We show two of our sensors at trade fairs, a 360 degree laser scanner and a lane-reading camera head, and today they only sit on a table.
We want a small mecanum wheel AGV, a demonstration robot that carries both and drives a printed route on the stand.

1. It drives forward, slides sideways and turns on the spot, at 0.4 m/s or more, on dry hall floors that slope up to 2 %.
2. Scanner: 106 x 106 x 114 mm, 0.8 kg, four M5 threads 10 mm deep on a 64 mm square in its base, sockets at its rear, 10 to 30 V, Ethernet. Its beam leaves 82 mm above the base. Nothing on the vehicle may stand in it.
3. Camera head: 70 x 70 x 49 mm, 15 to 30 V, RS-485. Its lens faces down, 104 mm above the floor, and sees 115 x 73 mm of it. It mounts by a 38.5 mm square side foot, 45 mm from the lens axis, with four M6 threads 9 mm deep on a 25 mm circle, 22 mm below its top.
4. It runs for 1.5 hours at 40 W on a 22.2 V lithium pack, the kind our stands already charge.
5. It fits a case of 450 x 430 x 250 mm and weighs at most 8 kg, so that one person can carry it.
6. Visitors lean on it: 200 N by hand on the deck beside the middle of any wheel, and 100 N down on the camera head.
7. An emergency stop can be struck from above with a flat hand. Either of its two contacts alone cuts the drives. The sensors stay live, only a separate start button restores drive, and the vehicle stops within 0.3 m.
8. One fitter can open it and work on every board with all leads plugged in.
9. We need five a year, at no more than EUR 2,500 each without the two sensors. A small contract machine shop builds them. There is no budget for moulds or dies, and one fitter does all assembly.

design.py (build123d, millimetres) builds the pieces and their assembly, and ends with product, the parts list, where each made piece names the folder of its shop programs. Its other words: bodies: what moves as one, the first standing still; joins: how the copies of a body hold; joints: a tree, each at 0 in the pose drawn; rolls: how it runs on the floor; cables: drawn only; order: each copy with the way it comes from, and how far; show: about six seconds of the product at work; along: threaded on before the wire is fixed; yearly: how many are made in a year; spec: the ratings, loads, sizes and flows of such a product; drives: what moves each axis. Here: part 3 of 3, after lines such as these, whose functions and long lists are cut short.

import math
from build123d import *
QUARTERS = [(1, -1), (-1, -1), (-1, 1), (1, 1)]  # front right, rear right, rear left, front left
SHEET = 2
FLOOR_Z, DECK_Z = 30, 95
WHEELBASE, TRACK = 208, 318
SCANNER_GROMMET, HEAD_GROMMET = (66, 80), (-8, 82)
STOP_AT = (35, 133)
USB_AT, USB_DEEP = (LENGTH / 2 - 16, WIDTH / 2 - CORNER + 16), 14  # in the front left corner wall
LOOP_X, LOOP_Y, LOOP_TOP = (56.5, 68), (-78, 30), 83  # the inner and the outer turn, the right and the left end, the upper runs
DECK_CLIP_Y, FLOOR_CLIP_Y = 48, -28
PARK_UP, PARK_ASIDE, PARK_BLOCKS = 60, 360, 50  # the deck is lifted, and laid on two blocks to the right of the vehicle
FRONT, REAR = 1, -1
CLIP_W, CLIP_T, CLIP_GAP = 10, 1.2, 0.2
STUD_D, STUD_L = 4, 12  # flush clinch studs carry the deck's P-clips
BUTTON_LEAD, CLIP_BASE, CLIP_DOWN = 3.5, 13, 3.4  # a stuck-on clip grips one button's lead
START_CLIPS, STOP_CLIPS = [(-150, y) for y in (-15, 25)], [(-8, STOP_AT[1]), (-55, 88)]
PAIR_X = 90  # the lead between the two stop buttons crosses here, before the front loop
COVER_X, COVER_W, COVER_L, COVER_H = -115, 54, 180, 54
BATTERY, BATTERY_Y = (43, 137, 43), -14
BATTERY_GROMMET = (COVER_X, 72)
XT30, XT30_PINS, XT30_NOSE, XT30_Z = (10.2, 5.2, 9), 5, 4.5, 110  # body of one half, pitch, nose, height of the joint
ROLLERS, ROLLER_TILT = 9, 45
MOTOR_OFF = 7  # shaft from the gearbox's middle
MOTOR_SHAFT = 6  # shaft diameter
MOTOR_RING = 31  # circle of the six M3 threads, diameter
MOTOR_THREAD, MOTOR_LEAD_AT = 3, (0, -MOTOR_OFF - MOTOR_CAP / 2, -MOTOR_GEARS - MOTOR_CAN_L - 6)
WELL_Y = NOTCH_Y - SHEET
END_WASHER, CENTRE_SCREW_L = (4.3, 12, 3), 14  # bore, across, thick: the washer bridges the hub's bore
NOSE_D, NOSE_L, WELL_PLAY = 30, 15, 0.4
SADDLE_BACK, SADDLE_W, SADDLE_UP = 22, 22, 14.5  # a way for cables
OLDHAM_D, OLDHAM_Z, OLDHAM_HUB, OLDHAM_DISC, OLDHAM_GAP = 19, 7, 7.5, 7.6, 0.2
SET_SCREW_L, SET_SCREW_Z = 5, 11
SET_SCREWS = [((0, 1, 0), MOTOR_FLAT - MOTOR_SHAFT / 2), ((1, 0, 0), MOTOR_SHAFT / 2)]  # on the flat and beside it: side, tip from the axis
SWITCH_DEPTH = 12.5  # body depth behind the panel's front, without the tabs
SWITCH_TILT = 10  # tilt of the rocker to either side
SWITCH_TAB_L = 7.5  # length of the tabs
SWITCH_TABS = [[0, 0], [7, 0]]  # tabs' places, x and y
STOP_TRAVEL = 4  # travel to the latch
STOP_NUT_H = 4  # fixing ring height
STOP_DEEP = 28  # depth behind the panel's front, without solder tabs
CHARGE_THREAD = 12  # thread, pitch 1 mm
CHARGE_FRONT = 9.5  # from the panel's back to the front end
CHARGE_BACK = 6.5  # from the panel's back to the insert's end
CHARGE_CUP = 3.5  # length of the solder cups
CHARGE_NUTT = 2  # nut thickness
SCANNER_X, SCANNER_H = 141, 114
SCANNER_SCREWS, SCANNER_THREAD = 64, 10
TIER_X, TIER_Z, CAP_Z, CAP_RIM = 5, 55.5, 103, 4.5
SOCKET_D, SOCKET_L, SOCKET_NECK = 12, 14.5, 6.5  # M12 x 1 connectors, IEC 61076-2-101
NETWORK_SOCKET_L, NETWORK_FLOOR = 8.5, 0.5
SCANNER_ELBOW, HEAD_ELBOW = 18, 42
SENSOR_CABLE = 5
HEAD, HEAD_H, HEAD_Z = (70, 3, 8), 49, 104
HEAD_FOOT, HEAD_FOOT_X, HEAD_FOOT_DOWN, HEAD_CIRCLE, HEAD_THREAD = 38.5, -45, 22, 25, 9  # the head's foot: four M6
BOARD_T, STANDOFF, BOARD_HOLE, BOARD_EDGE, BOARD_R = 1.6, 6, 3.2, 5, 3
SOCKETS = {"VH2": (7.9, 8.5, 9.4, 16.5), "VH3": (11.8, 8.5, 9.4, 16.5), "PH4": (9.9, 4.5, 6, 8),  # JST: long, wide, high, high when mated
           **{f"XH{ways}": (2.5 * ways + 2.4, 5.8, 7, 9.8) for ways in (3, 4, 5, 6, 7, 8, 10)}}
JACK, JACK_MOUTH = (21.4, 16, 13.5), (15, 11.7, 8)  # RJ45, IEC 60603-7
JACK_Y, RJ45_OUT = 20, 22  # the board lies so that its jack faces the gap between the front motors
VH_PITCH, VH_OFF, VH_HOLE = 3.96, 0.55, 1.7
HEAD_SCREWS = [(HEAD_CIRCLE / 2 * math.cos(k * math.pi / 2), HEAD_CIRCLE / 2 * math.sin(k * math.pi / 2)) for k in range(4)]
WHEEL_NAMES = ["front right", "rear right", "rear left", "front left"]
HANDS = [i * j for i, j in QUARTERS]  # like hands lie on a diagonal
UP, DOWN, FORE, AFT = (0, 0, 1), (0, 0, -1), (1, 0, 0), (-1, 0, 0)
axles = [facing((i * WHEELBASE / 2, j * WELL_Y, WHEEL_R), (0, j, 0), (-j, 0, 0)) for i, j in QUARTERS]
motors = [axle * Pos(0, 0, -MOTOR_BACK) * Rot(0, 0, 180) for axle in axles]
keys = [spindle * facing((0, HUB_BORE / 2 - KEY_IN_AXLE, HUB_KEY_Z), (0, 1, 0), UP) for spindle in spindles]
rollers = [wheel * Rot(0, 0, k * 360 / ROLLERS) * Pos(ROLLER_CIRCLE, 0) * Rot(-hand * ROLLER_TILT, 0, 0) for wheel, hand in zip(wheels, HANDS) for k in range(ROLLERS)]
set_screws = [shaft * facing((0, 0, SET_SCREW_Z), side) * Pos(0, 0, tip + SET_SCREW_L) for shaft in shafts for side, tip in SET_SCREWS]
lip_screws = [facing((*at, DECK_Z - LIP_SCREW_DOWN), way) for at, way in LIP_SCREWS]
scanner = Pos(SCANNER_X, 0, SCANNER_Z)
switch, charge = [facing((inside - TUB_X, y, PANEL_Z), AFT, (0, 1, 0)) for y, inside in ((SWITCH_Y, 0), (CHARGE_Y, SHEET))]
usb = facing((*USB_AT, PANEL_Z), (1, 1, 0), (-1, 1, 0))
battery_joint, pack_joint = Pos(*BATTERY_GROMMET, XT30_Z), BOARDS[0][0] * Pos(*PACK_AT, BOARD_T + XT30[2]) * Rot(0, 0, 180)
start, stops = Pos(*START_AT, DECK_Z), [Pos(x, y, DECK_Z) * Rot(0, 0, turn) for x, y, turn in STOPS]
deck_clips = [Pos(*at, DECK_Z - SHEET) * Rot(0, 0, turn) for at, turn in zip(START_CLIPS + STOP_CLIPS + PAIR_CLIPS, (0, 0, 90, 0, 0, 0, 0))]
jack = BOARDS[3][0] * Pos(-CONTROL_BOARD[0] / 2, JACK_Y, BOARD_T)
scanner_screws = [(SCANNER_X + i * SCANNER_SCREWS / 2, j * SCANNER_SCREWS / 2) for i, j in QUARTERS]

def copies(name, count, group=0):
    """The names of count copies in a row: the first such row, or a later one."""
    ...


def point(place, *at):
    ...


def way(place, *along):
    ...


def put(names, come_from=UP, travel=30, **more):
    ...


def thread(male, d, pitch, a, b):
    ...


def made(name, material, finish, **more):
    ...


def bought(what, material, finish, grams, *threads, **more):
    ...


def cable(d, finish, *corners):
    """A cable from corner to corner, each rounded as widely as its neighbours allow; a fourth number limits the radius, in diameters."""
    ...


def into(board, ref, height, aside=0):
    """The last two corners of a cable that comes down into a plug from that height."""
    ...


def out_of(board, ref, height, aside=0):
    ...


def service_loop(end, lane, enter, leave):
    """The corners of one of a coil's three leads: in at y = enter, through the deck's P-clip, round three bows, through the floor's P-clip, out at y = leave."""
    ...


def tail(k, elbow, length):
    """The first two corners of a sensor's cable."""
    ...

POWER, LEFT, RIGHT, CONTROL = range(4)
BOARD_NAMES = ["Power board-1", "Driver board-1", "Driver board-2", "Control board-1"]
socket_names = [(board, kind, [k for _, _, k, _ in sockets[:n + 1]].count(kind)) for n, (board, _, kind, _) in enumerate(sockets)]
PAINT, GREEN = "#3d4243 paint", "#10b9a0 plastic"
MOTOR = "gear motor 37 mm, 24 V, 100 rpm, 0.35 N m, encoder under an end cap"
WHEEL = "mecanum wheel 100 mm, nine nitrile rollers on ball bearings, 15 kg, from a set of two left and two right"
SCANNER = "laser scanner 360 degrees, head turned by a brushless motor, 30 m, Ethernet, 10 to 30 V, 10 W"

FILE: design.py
READ_HEAD = "camera read head for lanes and Data Matrix tape, RS-485, 15 to 30 V, 6 W"
SCANNER_LEAD, HEAD_LEAD = (f"M12 angled plug, A-coded, female, {pins} pins, moulded on its cable" for pins in (4, 8))
NETWORK_LEAD = "M12 angled plug, D-coded, male, 4 pins, moulded on screened Cat 5 cable"
STOP, START = "emergency stop button 16 mm, keyed, 30 mm head, twist release, 2 NC", "panel push button 12 mm, momentary, lit green 3 V, 2 A"
SWITCH, CHARGE = "rectangular rocker switch 21 x 15, cut-out 19.2 x 13, 1-pole, 10 A", "GX aviation connector, 12 mm panel socket, 3 pins, 125 V, 5 A"
USB = "USB-C panel socket 12 mm, USB 2.0, on its lead"
M12_OUTSIDE, M12_INSIDE = (thread(male, SOCKET_D, 1, (0, 0, SOCKET_NECK), (0, 0, SOCKET_L)) for male in (True, False))
PANEL_NUT = thread(False, 12, 0.75, (0, 0, -SHEET), (0, 0, -SHEET - 3))
JST_AMPS = {"VH": 10, "XH": 3, "PH": 2}

pieces = {
    **made("Tub", "aluminium 5052-H32", PAINT), **made("Wheel well", "aluminium 5052-H32", PAINT),
    **made("Deck", "aluminium 5052-H32", PAINT), **made("Battery cover", "aluminium 5052-H32", PAINT),
    **made("Deck stiffener", "aluminium 5052-H32", PAINT), **made("Battery pad", "foam", "black foam"),
    **made("Bearing block", "aluminium 6061-T6", "aluminium"), **made("Wheel axle", "steel C45", "blackened steel"), **made("Bearing shim", "steel C45", "blackened steel"),
    **made("Plug holder", "PA12", "black plastic"),
    **made("Plinth", "PA12", "#b9bab6 plastic"), **made("Head post", "PA12", "black plastic"), **made("Light shield", "PA12", "black plastic"),
    **made("Power board", "FR4", "green plastic"), **made("Driver board", "FR4", "green plastic"), **made("Control board", "FR4", "green plastic"),
    "Gear motor": bought(MOTOR, "steel", "zinc steel", 170, *[thread(False, 3, 0.5, (x, y, 0), (x, y, -MOTOR_THREAD)) for x, y, _ in (p.position for p in Pos(0, -MOTOR_OFF) * PolarLocations(MOTOR_RING / 2, 6, 30))]),
    "Motor shaft": bought(MOTOR, "steel", "steel", 7),
    "Coupling hub": bought("Oldham coupling hub 19 mm, 6 mm bore, 1.7 N m", "aluminium", "aluminium", 5.3,
                           *[thread(False, 4, 0.7, *[(side[0] * r, side[1] * r, SET_SCREW_Z) for r in (MOTOR_SHAFT / 2, OLDHAM_D / 2)]) for side, _ in SET_SCREWS]),
    "Coupling disc": bought("Oldham coupling disc 19 mm, bored through, 1.7 N m", "acetal (POM)", "black plastic", 2.2),
    **{f"Axle bearing {ring} ring": {"bought": "BEARING 6802"} for ring in ("outer", "inner")},
    "Circlip": bought("bore circlip DIN 472 24 x 1.2, groove 25.2 x 1.3", "spring steel", "blackened spring steel", 1.4),
    "Hub key": bought("parallel key DIN6885 A 3 x 3 x 16, steel C45", "steel C45", "bright steel", 1.1),
    "Hub": bought("three-cornered hub for a 100 mm mecanum wheel, 10 mm bore with keyway", "aluminium", "aluminium", 28),
    **{f"Wheel plate {hand}": bought(WHEEL, "aluminium", "aluminium", 31) for hand in ("right", "left")},
    "Wheel spacer": bought(WHEEL, "PA6", "#dedbd0 plastic", 75),
    "Roller tyre": bought(WHEEL, "rubber NBR", "#3a3835 rubber", 7.4), "Roller core": bought(WHEEL, "aluminium", "aluminium", 9.7), "Distance tube": bought(WHEEL, "aluminium", "aluminium", 1.7),
    "Roller axle": bought(WHEEL, "steel", "zinc steel", 3.8, thread(True, 3, 0.5, (0, 0, -42), (0, 0, -60))),
    "Axle nut": bought(WHEEL, "steel", "zinc steel", 0.5, thread(False, 3, 0.5, (0, 0, 0), (0, 0, 4))),
    "Plate screw": bought(WHEEL, "steel", "zinc steel", 9, thread(True, 5, 0.8, (0, 0, -17), (0, 0, -55))),
    "Plate nut": bought(WHEEL, "steel", "zinc steel", 1.4, thread(False, 5, 0.8, (0, 0, 0), (0, 0, 6.2))),
    "Scanner base": bought(SCANNER, "aluminium", GREEN, 300, *[thread(False, 5, 0.8, (x - SCANNER_X, y, 0), (x - SCANNER_X, y, SCANNER_THREAD)) for x, y in scanner_screws]),
    "Scanner housing": bought(SCANNER, "PC-ABS", "#151414 plastic", 280), "Scanner lamp": bought(SCANNER, "PC", "#b8d8b0 plastic", 1),
    "Scanner link lamp": bought(SCANNER, "PC", "#b8d8b0 plastic", 0.02),
    "Scanner window": bought(SCANNER, "acrylic", "#d0102a clear plastic", 25), "Scanner cap": bought(SCANNER, "PC-ABS", "#151414 plastic", 45),
    "Scanner rotor": bought(SCANNER, "PC-ABS", "#a00818 plastic", 120), "Scanner light column": bought(SCANNER, "PC", "#ffc860 plastic", 3),
    "Scanner socket": bought(SCANNER, "brass", "nickel", 8, M12_OUTSIDE),
    "Scanner network socket": bought(SCANNER, "brass", "nickel", 8, thread(False, SOCKET_D, 1, (0, 0, NETWORK_FLOOR), (0, 0, NETWORK_SOCKET_L))),
    "Read head housing": bought(READ_HEAD, "PC-ABS", "#151414 plastic", 150, *[thread(False, 6, 1, *[(HEAD_FOOT_X + x, y, HEAD_H - HEAD_FOOT_DOWN + z) for x in (0, HEAD_THREAD)]) for y, z in HEAD_SCREWS]),
    "Read head indicators": bought(READ_HEAD, "PC", "#b8502a plastic", 1), "Read head ring": bought(READ_HEAD, "PC-ABS", GREEN, 10),
    "Read head glass": bought(READ_HEAD, "PC", "clear", 15), "Read head socket": bought(READ_HEAD, "brass", "nickel", 8, M12_OUTSIDE),
    "Scanner plug": bought(SCANNER_LEAD, "TPU", "#3c3c3e plastic", 6), "Scanner plug nut": bought(SCANNER_LEAD, "brass", "nickel", 6, M12_INSIDE),
    "Scanner network plug": bought(NETWORK_LEAD, "TPU", "#3c3c3e plastic", 6),
    "Scanner network plug nut": bought(NETWORK_LEAD, "brass", "nickel", 6, thread(True, SOCKET_D, 1, (0, 0, NETWORK_FLOOR + 1), (0, 0, NETWORK_SOCKET_L))),
    "Read head plug": bought(HEAD_LEAD, "TPU", "black plastic", 8), "Read head plug nut": bought(HEAD_LEAD, "brass", "nickel", 6, M12_INSIDE),
    "Socket cap": bought("M12 screw cap", "PA6", "black plastic", 1, M12_INSIDE),
    "Battery": bought("lithium battery pack 6S, 22.2 V, 3 Ah, with protection board, balancer and thermistor", "lithium cells", "black plastic", 480),
    "Battery socket": bought("XT30 cable socket, 2 poles, 15 A", "PA6", "yellow plastic", 1), "Battery plug": bought("XT30 cable plug, 2 poles, 15 A", "PA6", "yellow plastic", 1),
    "Battery board plug": bought("XT30 board plug, upright, 2 poles, 15 A", "PA6", "yellow plastic", 1),
    "P-clip": bought("nylon P-clip 10 mm, 10 wide, M4, black", "PA6", "black plastic", 0.85, flexible=True),
    "Small P-clip": bought("nylon P-clip 8 mm, 10 wide, M4, black", "PA6", "black plastic", 0.75, flexible=True),
    "Cable clip": bought("self-adhesive cable clip for a 3 to 4 mm cable, base 13 x 13", "PA6", "black plastic", 0.4, flexible=True),
    "Battery strap": bought("hook-and-loop strap 20 x 250", "fabric", "black fabric", 4, flexible=True),
    "Grommet": bought("quick-fit open grommet, hole 25, bore 19, panel 2", "rubber", "black rubber", 2.7, flexible=True),
    "Start button body": bought(START, "aluminium", "black paint", 5, thread(True, 12, 0.75, (0, 0, 0), (0, 0, -12))), "Start button": bought(START, "PC", GREEN, 0.3),
    "Start button nut": bought(START, "brass", "nickel", 1.1, PANEL_NUT),
    "USB socket": bought(USB, "brass", "nickel", 6, thread(True, 12, 0.75, (0, 0, 0), (0, 0, -USB_DEEP))), "USB socket nut": bought(USB, "brass", "nickel", 1.1, PANEL_NUT),
    "Stop button body": bought(STOP, "PA6", "yellow plastic", 5, thread(True, 16, 1, (0, 0, -0.5), (0, 0, -9.5))), "Stop button head": bought(STOP, "PA6", "red plastic", 6),
    "Stop button nut": bought(STOP, "PA6", "grey plastic", 1.5, thread(False, 16, 1, (0, 0, -SHEET), (0, 0, -SHEET - STOP_NUT_H))), "Stop button contacts": bought(STOP, "PA6", "grey plastic", 5),
    "Main switch housing": bought(SWITCH, "PA6", "black plastic", 3), "Main switch rocker": bought(SWITCH, "PA6", "black plastic", 1),
    "Charging socket": bought(CHARGE, "zinc", "nickel", 5.2, thread(True, CHARGE_THREAD, 1, (0, 0, 0), (0, 0, CHARGE_FRONT))),
    "Charging socket insert": bought(CHARGE, "bakelite", "black plastic", 0.6), "Charging socket pins": bought(CHARGE, "brass", "brass", 0.2),
    "Charging socket nut": bought(CHARGE, "brass", "nickel", 1, thread(False, CHARGE_THREAD, 1, (0, 0, SHEET), (0, 0, SHEET + CHARGE_NUTT))),
    **{f"{kind} {half}": bought(f"JST {kind[:2]} {what}, {kind[2:]} ways, {JST_AMPS[kind[:2]]} A", "PA6", "white plastic", 1) for kind in SOCKETS for half, what in (("socket", "board socket"), ("plug", "crimp plug"))},
    "Network jack": bought("RJ45 board jack with transformers", "brass", "nickel", 5), "Network plug": bought("RJ45 plug with boot", "PC", "grey plastic", 3),
    "Centre washer": bought("thick shaft-end washer for M4, {} x {} x {}".format(*END_WASHER), "steel", "zinc steel", 2.3),
    "Lip screw": {"bought": "ISO7380 M2.5x8", "finish": "blackened steel"},

    # Motor, block, set and centre screws take thread locker, which is no piece
    # A motor screw enters 2.7, since the gearbox allows 3 at most; it holds only the motor's own weight and torque. Bolts through nylon are tightened to 1 N m.
    **{name: {"bought": what, "finish": "zinc steel"} for name, what in {
        "Lip nut": "CLINCH M2.5", "Cover nut": "CLINCH M4", "P-clip nut": "CLINCH M4", "Standoff": f"STANDOFF M3x{STANDOFF}",
        "P-clip stud": f"STUD M{STUD_D}x{STUD_L}", "Stud nut": "ISO10511 M4", "Holder screw": "ISO7380 M3x6",
        "Shield screw": "ISO7380 M3x6", "Block screw": "ISO7380 M4x8", "Well screw": "ISO7380 M4x8", "Motor screw": "ISO4762 M3x6", "Set screw": "ISO4026 M4x5",
        "Centre screw": f"ISO4762 M4x{CENTRE_SCREW_L}", "Hub bolt": "ISO4762 M5x60", "Hub nut": "ISO7040 M5", "Scanner screw": "ISO4762 M5x25", "Post screw": "ISO7380 M4x12",
        "Head screw": "ISO4762 M6x16", "Cover screw": "ISO7045 M4x8", "P-clip screw": "ISO7045 M4x8", "Board screw": "ISO7045 M3x6"}.items()},
    "Shield insert": {"bought": "INSERT M3x5"}, "Holder insert": {"bought": "INSERT M3x5"}, "Post insert": {"bought": "INSERT M4x8"},
}

bodies = {"frame": ["Tub-1"], "scanner head": ["Scanner rotor-1", "Scanner light column-1"], "stop button": ["Stop button head-1"], "right stop button": ["Stop button head-2"], "start button": ["Start button-1"], "main switch": ["Main switch rocker-1"]}
joints = [{"name": "scanner head", "type": "hinge", "on": "frame", "moves": "scanner head", "at": point(scanner, 0, 0, TIER_Z), "axis": UP},
          *[{"name": name, "type": "slide", "on": "frame", "moves": name, "at": point(place, 0, 0, 5), "axis": DOWN, "range": [0, STOP_TRAVEL]} for name, place in zip(("stop button", "right stop button"), stops)],
          {"name": "start button", "type": "slide", "on": "frame", "moves": "start button", "at": point(start, 0, 0, 1), "axis": DOWN, "range": [0, 1.5]},
          {"name": "main switch", "type": "hinge", "on": "frame", "moves": "main switch", "at": point(switch, 0, 0, 1), "axis": way(switch, 0, 1, 0), "range": [0, 2 * SWITCH_TILT]}]
joins = [
    *[["Tub-1", name, "weld"] for name in copies("Wheel well", 4)],  # TIG, at the tabs and legs; the tub's own corner seams are welded in the same jig
    *[[name, "Tub-1", "press"] for name in copies("Lip nut", 6) + copies("P-clip nut", 2) + copies("Standoff", 16)],  # clinched, after coating
    *[[name, "Deck-1", "press"] for name in [*copies("Cover nut", 2), "P-clip stud-1"]], ["P-clip stud-2", "Deck stiffener-1", "press"],  # clinched, after coating
    *[[name, "Plug holder-1", "press"] for name in copies("Holder insert", 2)],  # melted in
    ["Battery plug-1", "Plug holder-1", "glue"],  # epoxy; the pocket's ledges take the push of plugging
    *[[name, "Light shield-1", "press"] for name in copies("Shield insert", 4)],  # melted in
    *[[name, "Head post-1", "press"] for name in copies("Post insert", 2)],  # melted in
    *[[name, "Deck-1", "snap"] for name in copies("Grommet", 3)],
    *[[name, "Battery-1", "tie"] for name in copies("Battery strap", 2)],  # drawn tight and closed by hook and loop
    ["Deck stiffener-1", "Deck-1", "glue"],  # epoxy, on scuffed faces; the post's screws clamp it too
    *[[name, "Deck-1", "glue"] for name in copies("Cable clip", len(deck_clips))],
    ["Battery pad-1", "Deck-1", "glue"], ["Main switch housing-1", "Tub-1", "snap"],
    ["Charging socket insert-1", "Charging socket-1", "glue"],  # the socket's maker fixes the insert in its shell
    *[[f"{kind} socket-{n}", BOARD_NAMES[board], "solder"] for board, kind, n in socket_names],
    *[[f"{kind} plug-{n}", f"{kind} socket-{n}", "press"] for _, kind, n in socket_names],  # every plug latches or holds by its contacts, and comes off by hand
    ["Network jack-1", "Control board-1", "solder"], ["Network plug-1", "Network jack-1", "press"],
    ["Battery board plug-1", "Power board-1", "solder"], ["Battery plug-1", "Battery socket-1", "press"], ["Battery board plug-1", "Battery socket-2", "press"],
]
drive_steps, wheel_steps = [], []
for w, name in enumerate(WHEEL_NAMES):
    n, wheel = w + 1, f"{name} wheel"
    outward, inward = way(axles[w], 0, 0, 1), way(axles[w], 0, 0, -1)
    outer_rings, inner_rings = copies("Axle bearing outer ring", 2, w), copies("Axle bearing inner ring", 2, w)
    rim = [f"Wheel spacer-{n}", *copies("Wheel plate right" if HANDS[w] > 0 else "Wheel plate left", 2, w // 2)]
    for piece, count in (("Plate screw", 3), ("Plate nut", 3), ("Distance tube", ROLLERS), ("Roller axle", ROLLERS), ("Axle nut", ROLLERS)):
        rim += copies(piece, count, w)
    bodies[wheel] = [*[f"{piece}-{n}" for piece in ("Wheel axle", "Hub", "Hub key", "Motor shaft", "Coupling hub", "Coupling disc", "Centre washer", "Centre screw")],
                     *inner_rings, *copies("Set screw", 2, w), *copies("Hub bolt", 3, w), *copies("Hub nut", 3, w), *rim]
    joints.append({"name": wheel, "type": "hinge", "on": "frame", "moves": wheel, "at": point(axles[w], 0, 0, 0), "axis": [0, 1, 0]})
    joins += [*[[ring, f"Wheel axle-{n}", "press"] for ring in inner_rings], [f"Circlip-{n}", f"Bearing block-{n}", "snap"]]  # the circlip is closed with pliers, and springs into its groove
    for r in range(w * ROLLERS, (w + 1) * ROLLERS):
        roller = f"{name} roller {r % ROLLERS + 1}"
        bodies[roller] = [f"Roller tyre-{r + 1}", f"Roller core-{r + 1}"]
        joints.append({"name": roller, "type": "hinge", "on": wheel, "moves": roller, "at": point(rollers[r], 0, 0, 0), "axis": way(rollers[r], 0, 0, 1)})
    drive_steps += [  # each drive is built on the bench, and goes in and comes out with the boards in place
        {"group": f"{name} motor", "steps": [put([f"Gear motor-{n}", f"Motor shaft-{n}"]), put(f"Coupling hub-{n}", outward, 20),
                                             *[put(f"Set screw-{k + 1}", way(set_screws[k], 0, 0, 1), 10) for k in (2 * w, 2 * w + 1)]]},
        {"group": f"{name} block", "steps": [put(f"Bearing block-{n}"), put(f"@{name} motor", inward), put(copies("Motor screw", 3, w), outward, 60)]},
        {"put": [f"@{name} block"], "path": [[0, (NOSE_L + 1) * inward[1], 0], [0, 0, 70]]},
        put(copies("Well screw", 2, w), outward), put(copies("Block screw", 4, w), DOWN)]  # drawn square against the well first, then down on the floor
    wheel_steps += [
        {"group": f"{name} axle", "steps": [put(f"Wheel axle-{n}"), put([outer_rings[0], inner_rings[0]], inward, 15), put([outer_rings[1], inner_rings[1]], outward, 70)]},
        put(f"Coupling disc-{n}", outward, 45), put(f"@{name} axle", outward, 40), put(f"Bearing shim-{n}", outward, 65), put(f"Circlip-{n}", outward, 65), put(f"Hub key-{n}", way(keys[w], 0, 0, 1), 10),
        {"group": wheel, "steps": [put(rim + copies("Roller tyre", ROLLERS, w) + copies("Roller core", ROLLERS, w)), put(f"Hub-{n}", outward),
                                   put(copies("Hub bolt", 3, w), inward, 70), put(copies("Hub nut", 3, w), outward)]},
        put(f"@{wheel}", outward, 70), put(f"Centre washer-{n}", outward), put(f"Centre screw-{n}", outward)]

order = [
    put("Tub-1"), put(copies("Wheel well", 4), UP, 70), put(copies("Standoff", 16), DOWN), put(copies("P-clip nut", 2), DOWN),
    *[put(f"Lip nut-{k + 1}", way(p, 0, 0, -1), 10) for k, p in enumerate(lip_screws)],
    {"group": "shield", "steps": [put("Light shield-1"), put(copies("Shield insert", 4), DOWN)]}, put("@shield", UP, 70), put(copies("Shield screw", 4), DOWN),
    put(["Main switch housing-1", "Main switch rocker-1"], AFT), put("USB socket-1", way(usb, 0, 0, 1)), put("USB socket nut-1", way(usb, 0, 0, -1), 15),
    put(["Charging socket-1", "Charging socket insert-1", "Charging socket pins-1"], FORE, 15), put("Charging socket nut-1", AFT, 15),
    *[step for b, board in enumerate(BOARD_NAMES) for step in (
        {"group": f"board {b + 1}", "steps": [put(board), put([f"{kind} socket-{n}" for on, kind, n in socket_names if on == b] + {POWER: ["Battery board plug-1"], CONTROL: ["Network jack-1"]}.get(b, []))]},
        put(f"@board {b + 1}", UP, 60), put(copies("Board screw", 4, b)))],
    *drive_steps,
    {"group": "read head", "steps": [
        put("Head post-1"), put(copies("Post insert", 2), DOWN),
        put(["Read head housing-1", "Read head indicators-1", "Read head ring-1", "Read head glass-1", *copies("Read head socket", 3)], FORE), put(copies("Head screw", 4), AFT),
        put(["Socket cap-2", "Socket cap-3"], (0, 1, 0)), put(["Read head plug-1", "Read head plug nut-1"], (0, 1, 0))]},
    {"group": "scanner", "steps": [
        put(["Scanner base-1", "Scanner housing-1", *copies("Scanner lamp", 2), *copies("Scanner link lamp", 2), "Scanner window-1", "Scanner cap-1",
             "Scanner rotor-1", "Scanner light column-1", *copies("Scanner socket", 2), "Scanner network socket-1"]),
        put("Socket cap-1", AFT), *[put([f"{plug}-1", f"{plug} nut-1"], AFT) for plug in ("Scanner plug", "Scanner network plug")]]},
    {"group": "holder", "steps": [put("Plug holder-1"), put(copies("Holder insert", 2), DOWN), put("Battery plug-1")]},
    {"group": "stiffener", "steps": [put("Deck stiffener-1"), put("P-clip stud-2")]},
    {"group": "deck", "steps": [  # each lead is threaded through its grommet with the board's plug first, and then clamped in its P-clip
        put("Deck-1"), put(copies("Cover nut", 2), DOWN), put("P-clip stud-1"), put("@stiffener", DOWN), put(copies("Cable clip", len(deck_clips)), DOWN), put(copies("Grommet", 3)),
        put(["Start button body-1", "Start button-1"]), put("Start button nut-1", DOWN),
        put(copies("Stop button body", 2) + copies("Stop button head", 2)), put(copies("Stop button nut", 2), DOWN), put(copies("Stop button contacts", 2), DOWN),
        put("Plinth-1"), put("@scanner"), put(copies("Scanner screw", 4), DOWN), put("@read head"), put(copies("Post screw", 2), DOWN),
        put("@holder"), put(copies("Holder screw", 2), DOWN), put(["P-clip-2", "Small P-clip-2"], DOWN), put(copies("Stud nut", 2), DOWN),
        put("Battery pad-1"), put("Battery-1"), {"put": copies("Battery strap", 2), "in_place": "threaded"}, put("Battery socket-1"),
        put("Battery cover-1", UP, 60), put(copies("Cover screw", 2))]},
    # The deck lies on its blocks, clear of tub and wheels, while its leads are plugged in and clamped to the floor; they are coiled into their bays as it goes on.
    # Each lead has 440 or more between its two P-clips and needs 385 at most, at bends of three diameters, so fuse and boards are served the same way.
    put([f"{kind} plug-{n}" for _, kind, n in socket_names]), {"put": ["Network plug-1"], "path": [[-18, 0, 0], [0, 0, 60]]}, put("Battery socket-2"),
    put(["P-clip-1", "Small P-clip-1"], UP, 70), put(copies("P-clip screw", 2)),
    {"put": ["@deck"], "path": [[0, 0, PARK_UP], [0, -PARK_ASIDE, 0], [0, 0, PARK_BLOCKS + SHEET - DECK_Z - PARK_UP]]},
    *[put(f"Lip screw-{k + 1}", way(p, 0, 0, 1), 15) for k, p in enumerate(lip_screws)],
    *wheel_steps,
]

# Rails
#   pack, 22.2 V (18 to 25.2), 7.5 A fuse: by an XT30 lead to power J1; the charging socket feeds it, 2 A, through J4 and a diode
#   switched rail, 4.5 A: all that the vehicle takes passes the main switch on power J2
#   motor rail, 22.2 V, 3.4 A at the drivers' limit: through transistor Q1 and relay K1 in series, then J5 and J6 to J1 of the two driver boards.
#     K1 closes with no current; Q1 then charges the rail's 870 uF with 3 A in 8 ms.
#   sensor rail, 22.2 V, 0.9 A, 1.5 A fuse, and 5 V, 0.3 A from the step-down converter: power J7 to control J1, with the lines for enable, stop and motor rail
#     An electrolytic of 100 uF behind that fuse, a time-lag one, keeps the rail from ringing when the main switch closes.
#   3.3 V, 0.3 A, from the control board's regulator: controller, network chip, RS-485 and the four encoders
# Each motor and its encoder: one H-bridge, limited to 0.85 A, by six wires from driver J2 or J3; control J2 and J3 reach driver J4 by ten wires.
# Stop and start buttons: power J3. The two stop buttons are in series: one contact of each drops K1, the other turns Q1 off; either alone cuts the drives.
# K1 holds itself, so after a stop only the start button brings the rail back, and lights with it. The controller can drop K1 too,
# and a link in the charger's plug keeps it off. There are no brakes: the bridges short the motors, and after a stop the vehicle coasts about 0.2 m.
# The controller caps the speed at 0.42 m/s, and ends the run when the pack is down to 19 V.
# Scanner: supply from control J5, data to the network jack J6. Read head: supply and RS-485, terminated and biased, from control J4. A PC, for routes, tuning and sensor data: USB on control J7.
# The lamps on the boards are for service, and are seen only with the deck off.
GREY, BLACK, RED = "#b4b4b2 plastic", "black plastic", "red plastic"
LANES = {FRONT: {"near": (-2.5, 1.4), "far": (2.5, 1.4), "inside": (0, -2.9)},  # three leads in a clip: away from the shield, toward the outside of the coil
         REAR: {"near": (-1.75, 2), "far": (1.75, 2), "inside": (0, -1.9)}}
MOTOR_RUN, SADDLE_RUN, LINK_RUN, OVER_MOTORS, UNDER_GROMMET, STOP_BOW = 60, 68, 74, 79, 85, 54
SADDLE_Y, HEAD_DROP, CLIP_ENTRY = WELL_Y - SADDLE_BACK, 76, DECK_CLIP_Y + CLIP_W
SCANNER_DROPS = [(SCANNER_GROMMET[0] + aside, SCANNER_GROMMET[1] + 5) for aside in (-3, 3)]
UNDER_DECK = DECK_Z - SHEET - CLIP_DOWN
PAIR_RUN = [(STOP_AT[0] + 4, STOP_AT[1], DECK_Z - STOP_DEEP), (STOP_AT[0] + 4, STOP_AT[1], STOP_BOW), (STOP_AT[0] + 4, 110, STOP_BOW),
            (STOP_AT[0] + 4, 110, UNDER_DECK, 3.1), (PAIR_X, 104, UNDER_DECK)]  # the left half, beside the left button's own lead
cables = [
    # In the tub: motor leads, motor rail to the drivers, drivers to control, power to control, USB
    *[cable(3.2, BLACK, point(motor, *MOTOR_LEAD_AT), (*point(motor, *MOTOR_LEAD_AT)[:2], 85), (i * 92, j * 36, 82), (i * 79, j * 46, MOTOR_RUN), (i * 79, j * 98, MOTOR_RUN),
            *into(LEFT if j > 0 else RIGHT, "J2" if i == j else "J3", MOTOR_RUN)) for motor, (i, j) in zip(motors, QUARTERS)],
    *[cable(4, RED, *out_of(POWER, ref, SADDLE_RUN), (-136, j * 100, SADDLE_RUN), (-36, j * 100, SADDLE_RUN), *into(board, "J1", SADDLE_RUN)) for ref, board, j in (("J5", LEFT, 1), ("J6", RIGHT, -1))],
    *[cable(4.4, GREY, *out_of(board, "J4", SADDLE_RUN), (45, j * SADDLE_Y, SADDLE_RUN), (136, j * SADDLE_Y, SADDLE_RUN), *into(CONTROL, ref, SADDLE_RUN)) for ref, board, j in (("J2", LEFT, 1), ("J3", RIGHT, -1))],
    cable(4.4, BLACK, *out_of(POWER, "J7", LINK_RUN), (-145, -SADDLE_Y, LINK_RUN), (136, -SADDLE_Y, LINK_RUN), *into(CONTROL, "J1", LINK_RUN)),
    cable(3.5, BLACK, point(usb, 0, 0, -USB_DEEP), point(usb, 0, 0, -USB_DEEP - 12), (180, 60, MOTOR_RUN), *into(CONTROL, "J7", MOTOR_RUN)),
    # Front loop: the scanner's supply, its Ethernet, the read head
    cable(SENSOR_CABLE, GREY, *tail(0, SCANNER_ELBOW, 50), (*SCANNER_DROPS[0], 158), (*SCANNER_DROPS[0], UNDER_GROMMET, 3.1),
          *service_loop(FRONT, "near", CLIP_ENTRY, 4), (92, 4, OVER_MOTORS), *into(CONTROL, "J5", OVER_MOTORS)),
    cable(SENSOR_CABLE, GREY, *tail(1, SCANNER_ELBOW, 30), (*SCANNER_DROPS[1], 150), (*SCANNER_DROPS[1], UNDER_GROMMET, 3.1),
          *service_loop(FRONT, "far", CLIP_ENTRY, 0), point(jack, -RJ45_OUT - 16, 0, JACK[2] / 2), point(jack, -RJ45_OUT, 0, JACK[2] / 2)),
    cable(SENSOR_CABLE, GREY, *tail(2, HEAD_ELBOW, 38), (*HEAD_GROMMET, 77), (LOOP_X[0], HEAD_DROP, 77, 3.1),
          *service_loop(FRONT, "inside", CLIP_ENTRY - 3, -4), (92, -4, OVER_MOTORS), *into(CONTROL, "J4", OVER_MOTORS)),
    # The pack's own two wires; then the rear loop: battery lead, stop button, start button
    *[cable(2.4, colour, (COVER_X + k * XT30_PINS / 2, BATTERY_Y + BATTERY[1] / 2, 132), point(battery_joint, k * XT30_PINS / 2, 0, 132 - XT30_Z), point(battery_joint, k * XT30_PINS / 2, 0, XT30[2])) for k, colour in ((-1, RED), (1, BLACK))],
    cable(SENSOR_CABLE, RED, point(battery_joint, 0, 0, -XT30[2]), (*BATTERY_GROMMET, 80), *service_loop(REAR, "inside", BATTERY_GROMMET[1], -6), (-92, -6, OVER_MOTORS),
          (*point(pack_joint, 0, 0, 0)[:2], OVER_MOTORS), point(pack_joint, 0, 0, XT30[2])),
    cable(BUTTON_LEAD, BLACK, point(stops[0], 0, 0, -STOP_DEEP), (*STOP_AT, STOP_BOW), (12, STOP_AT[1], STOP_BOW), (12, STOP_AT[1], UNDER_DECK, 3.1), (-30, STOP_AT[1], UNDER_DECK), (STOP_CLIPS[1][0], 104, UNDER_DECK, 3.1),
          (STOP_CLIPS[1][0], 80, UNDER_DECK), *service_loop(REAR, "near", 69, 5), (-92, 5, OVER_MOTORS - 5), *into(POWER, "J3", OVER_MOTORS - 5, -5)),
    cable(BUTTON_LEAD, BLACK, point(start, 0, 0, -23), point(start, 0, 0, -38), (-156, -55, 57), (START_CLIPS[0][0], -40, UNDER_DECK), (START_CLIPS[1][0], 54, UNDER_DECK, 3.1),
          (-115, 56, UNDER_GROMMET), *service_loop(REAR, "far", 65, 0), (-92, 0, OVER_MOTORS - 10), *into(POWER, "J3", OVER_MOTORS - 10, 5)),
    # Under the deck: from the left stop button to the right one
    cable(BUTTON_LEAD, BLACK, *PAIR_RUN, *[(x, -y, *more) for x, y, *more in PAIR_RUN[::-1]]),
    # Rear wall: main switch, charging socket
    *[cable(2.4, RED, point(switch, *SWITCH_TABS[k > 0], -SWITCH_DEPTH - SWITCH_TAB_L), point(switch, *SWITCH_TABS[k > 0], -31 - 2 * k), (-170 + 2 * k, 42, 66 + 2 * k), *into(POWER, "J2", 66 + 2 * k, -k * VH_PITCH)) for k in (-1, 1)],
    cable(BUTTON_LEAD, BLACK, point(charge, 0, 0, -CHARGE_BACK - CHARGE_CUP), point(charge, 0, 0, -23), (-171, -40, 60), *into(POWER, "J4", 60)),
]

WHEEL_JOINTS = [f"{name} wheel" for name in WHEEL_NAMES]
product = {
    "name": "Mecanum wheel AGV demonstrator",
    "yearly": 5,
    "pieces": pieces,
    "bodies": bodies,
    "joins": joins,
    "joints": joints,
    "drives": [*[{"joint": joint, "by": [f"Gear motor-{w + 1}", f"Motor shaft-{w + 1}"], "rated": 0.35, "peak": 1.0, "speed": 550} for w, joint in enumerate(WHEEL_JOINTS)],  # at 22.2 V and the drivers' limit
               {"joint": "scanner head", "by": ["Scanner housing-1", "Scanner rotor-1"], "rated": 0.01, "peak": 0.03, "speed": 18000}],  # sealed in the scanner
    "rolls": {"along": FORE, "wheels": [[joint, *copies("Roller tyre", ROLLERS, w)] for w, joint in enumerate(WHEEL_JOINTS)]},  # it also slides sideways and spins, on its rollers
    "cables": cables,
    "order": order,
    "show": [{"move": {"main switch": 2 * SWITCH_TILT}, "seconds": 0.3}, {"move": {"start button": 1.5, "scanner head": 180}, "seconds": 0.3}, {"move": {"start button": 0, "scanner head": 360}, "seconds": 0.3},
             {"move": {"roll": 400, "scanner head": 1440}, "seconds": 2.4}, {"move": {"roll": 0, "scanner head": 2520}, "seconds": 2.4},
             {"move": {"stop button": STOP_TRAVEL, "scanner head": 2700}, "seconds": 0.4}],
    "spec": {"grams": 6500, "volts": 22.2, "watts": 40, "run_hours": 1.5,
             "loads": [{"on": "Deck-1", "newtons": 200, "way": DOWN, "at": [WHEELBASE / 2, -90, DECK_Z]},  # it carries no payload: a hand leans on it, or knocks the read head
                       {"on": "Read head housing-1", "newtons": 100, "way": DOWN, "at": [0, 0, HEAD_Z + HEAD_H]}]},
}
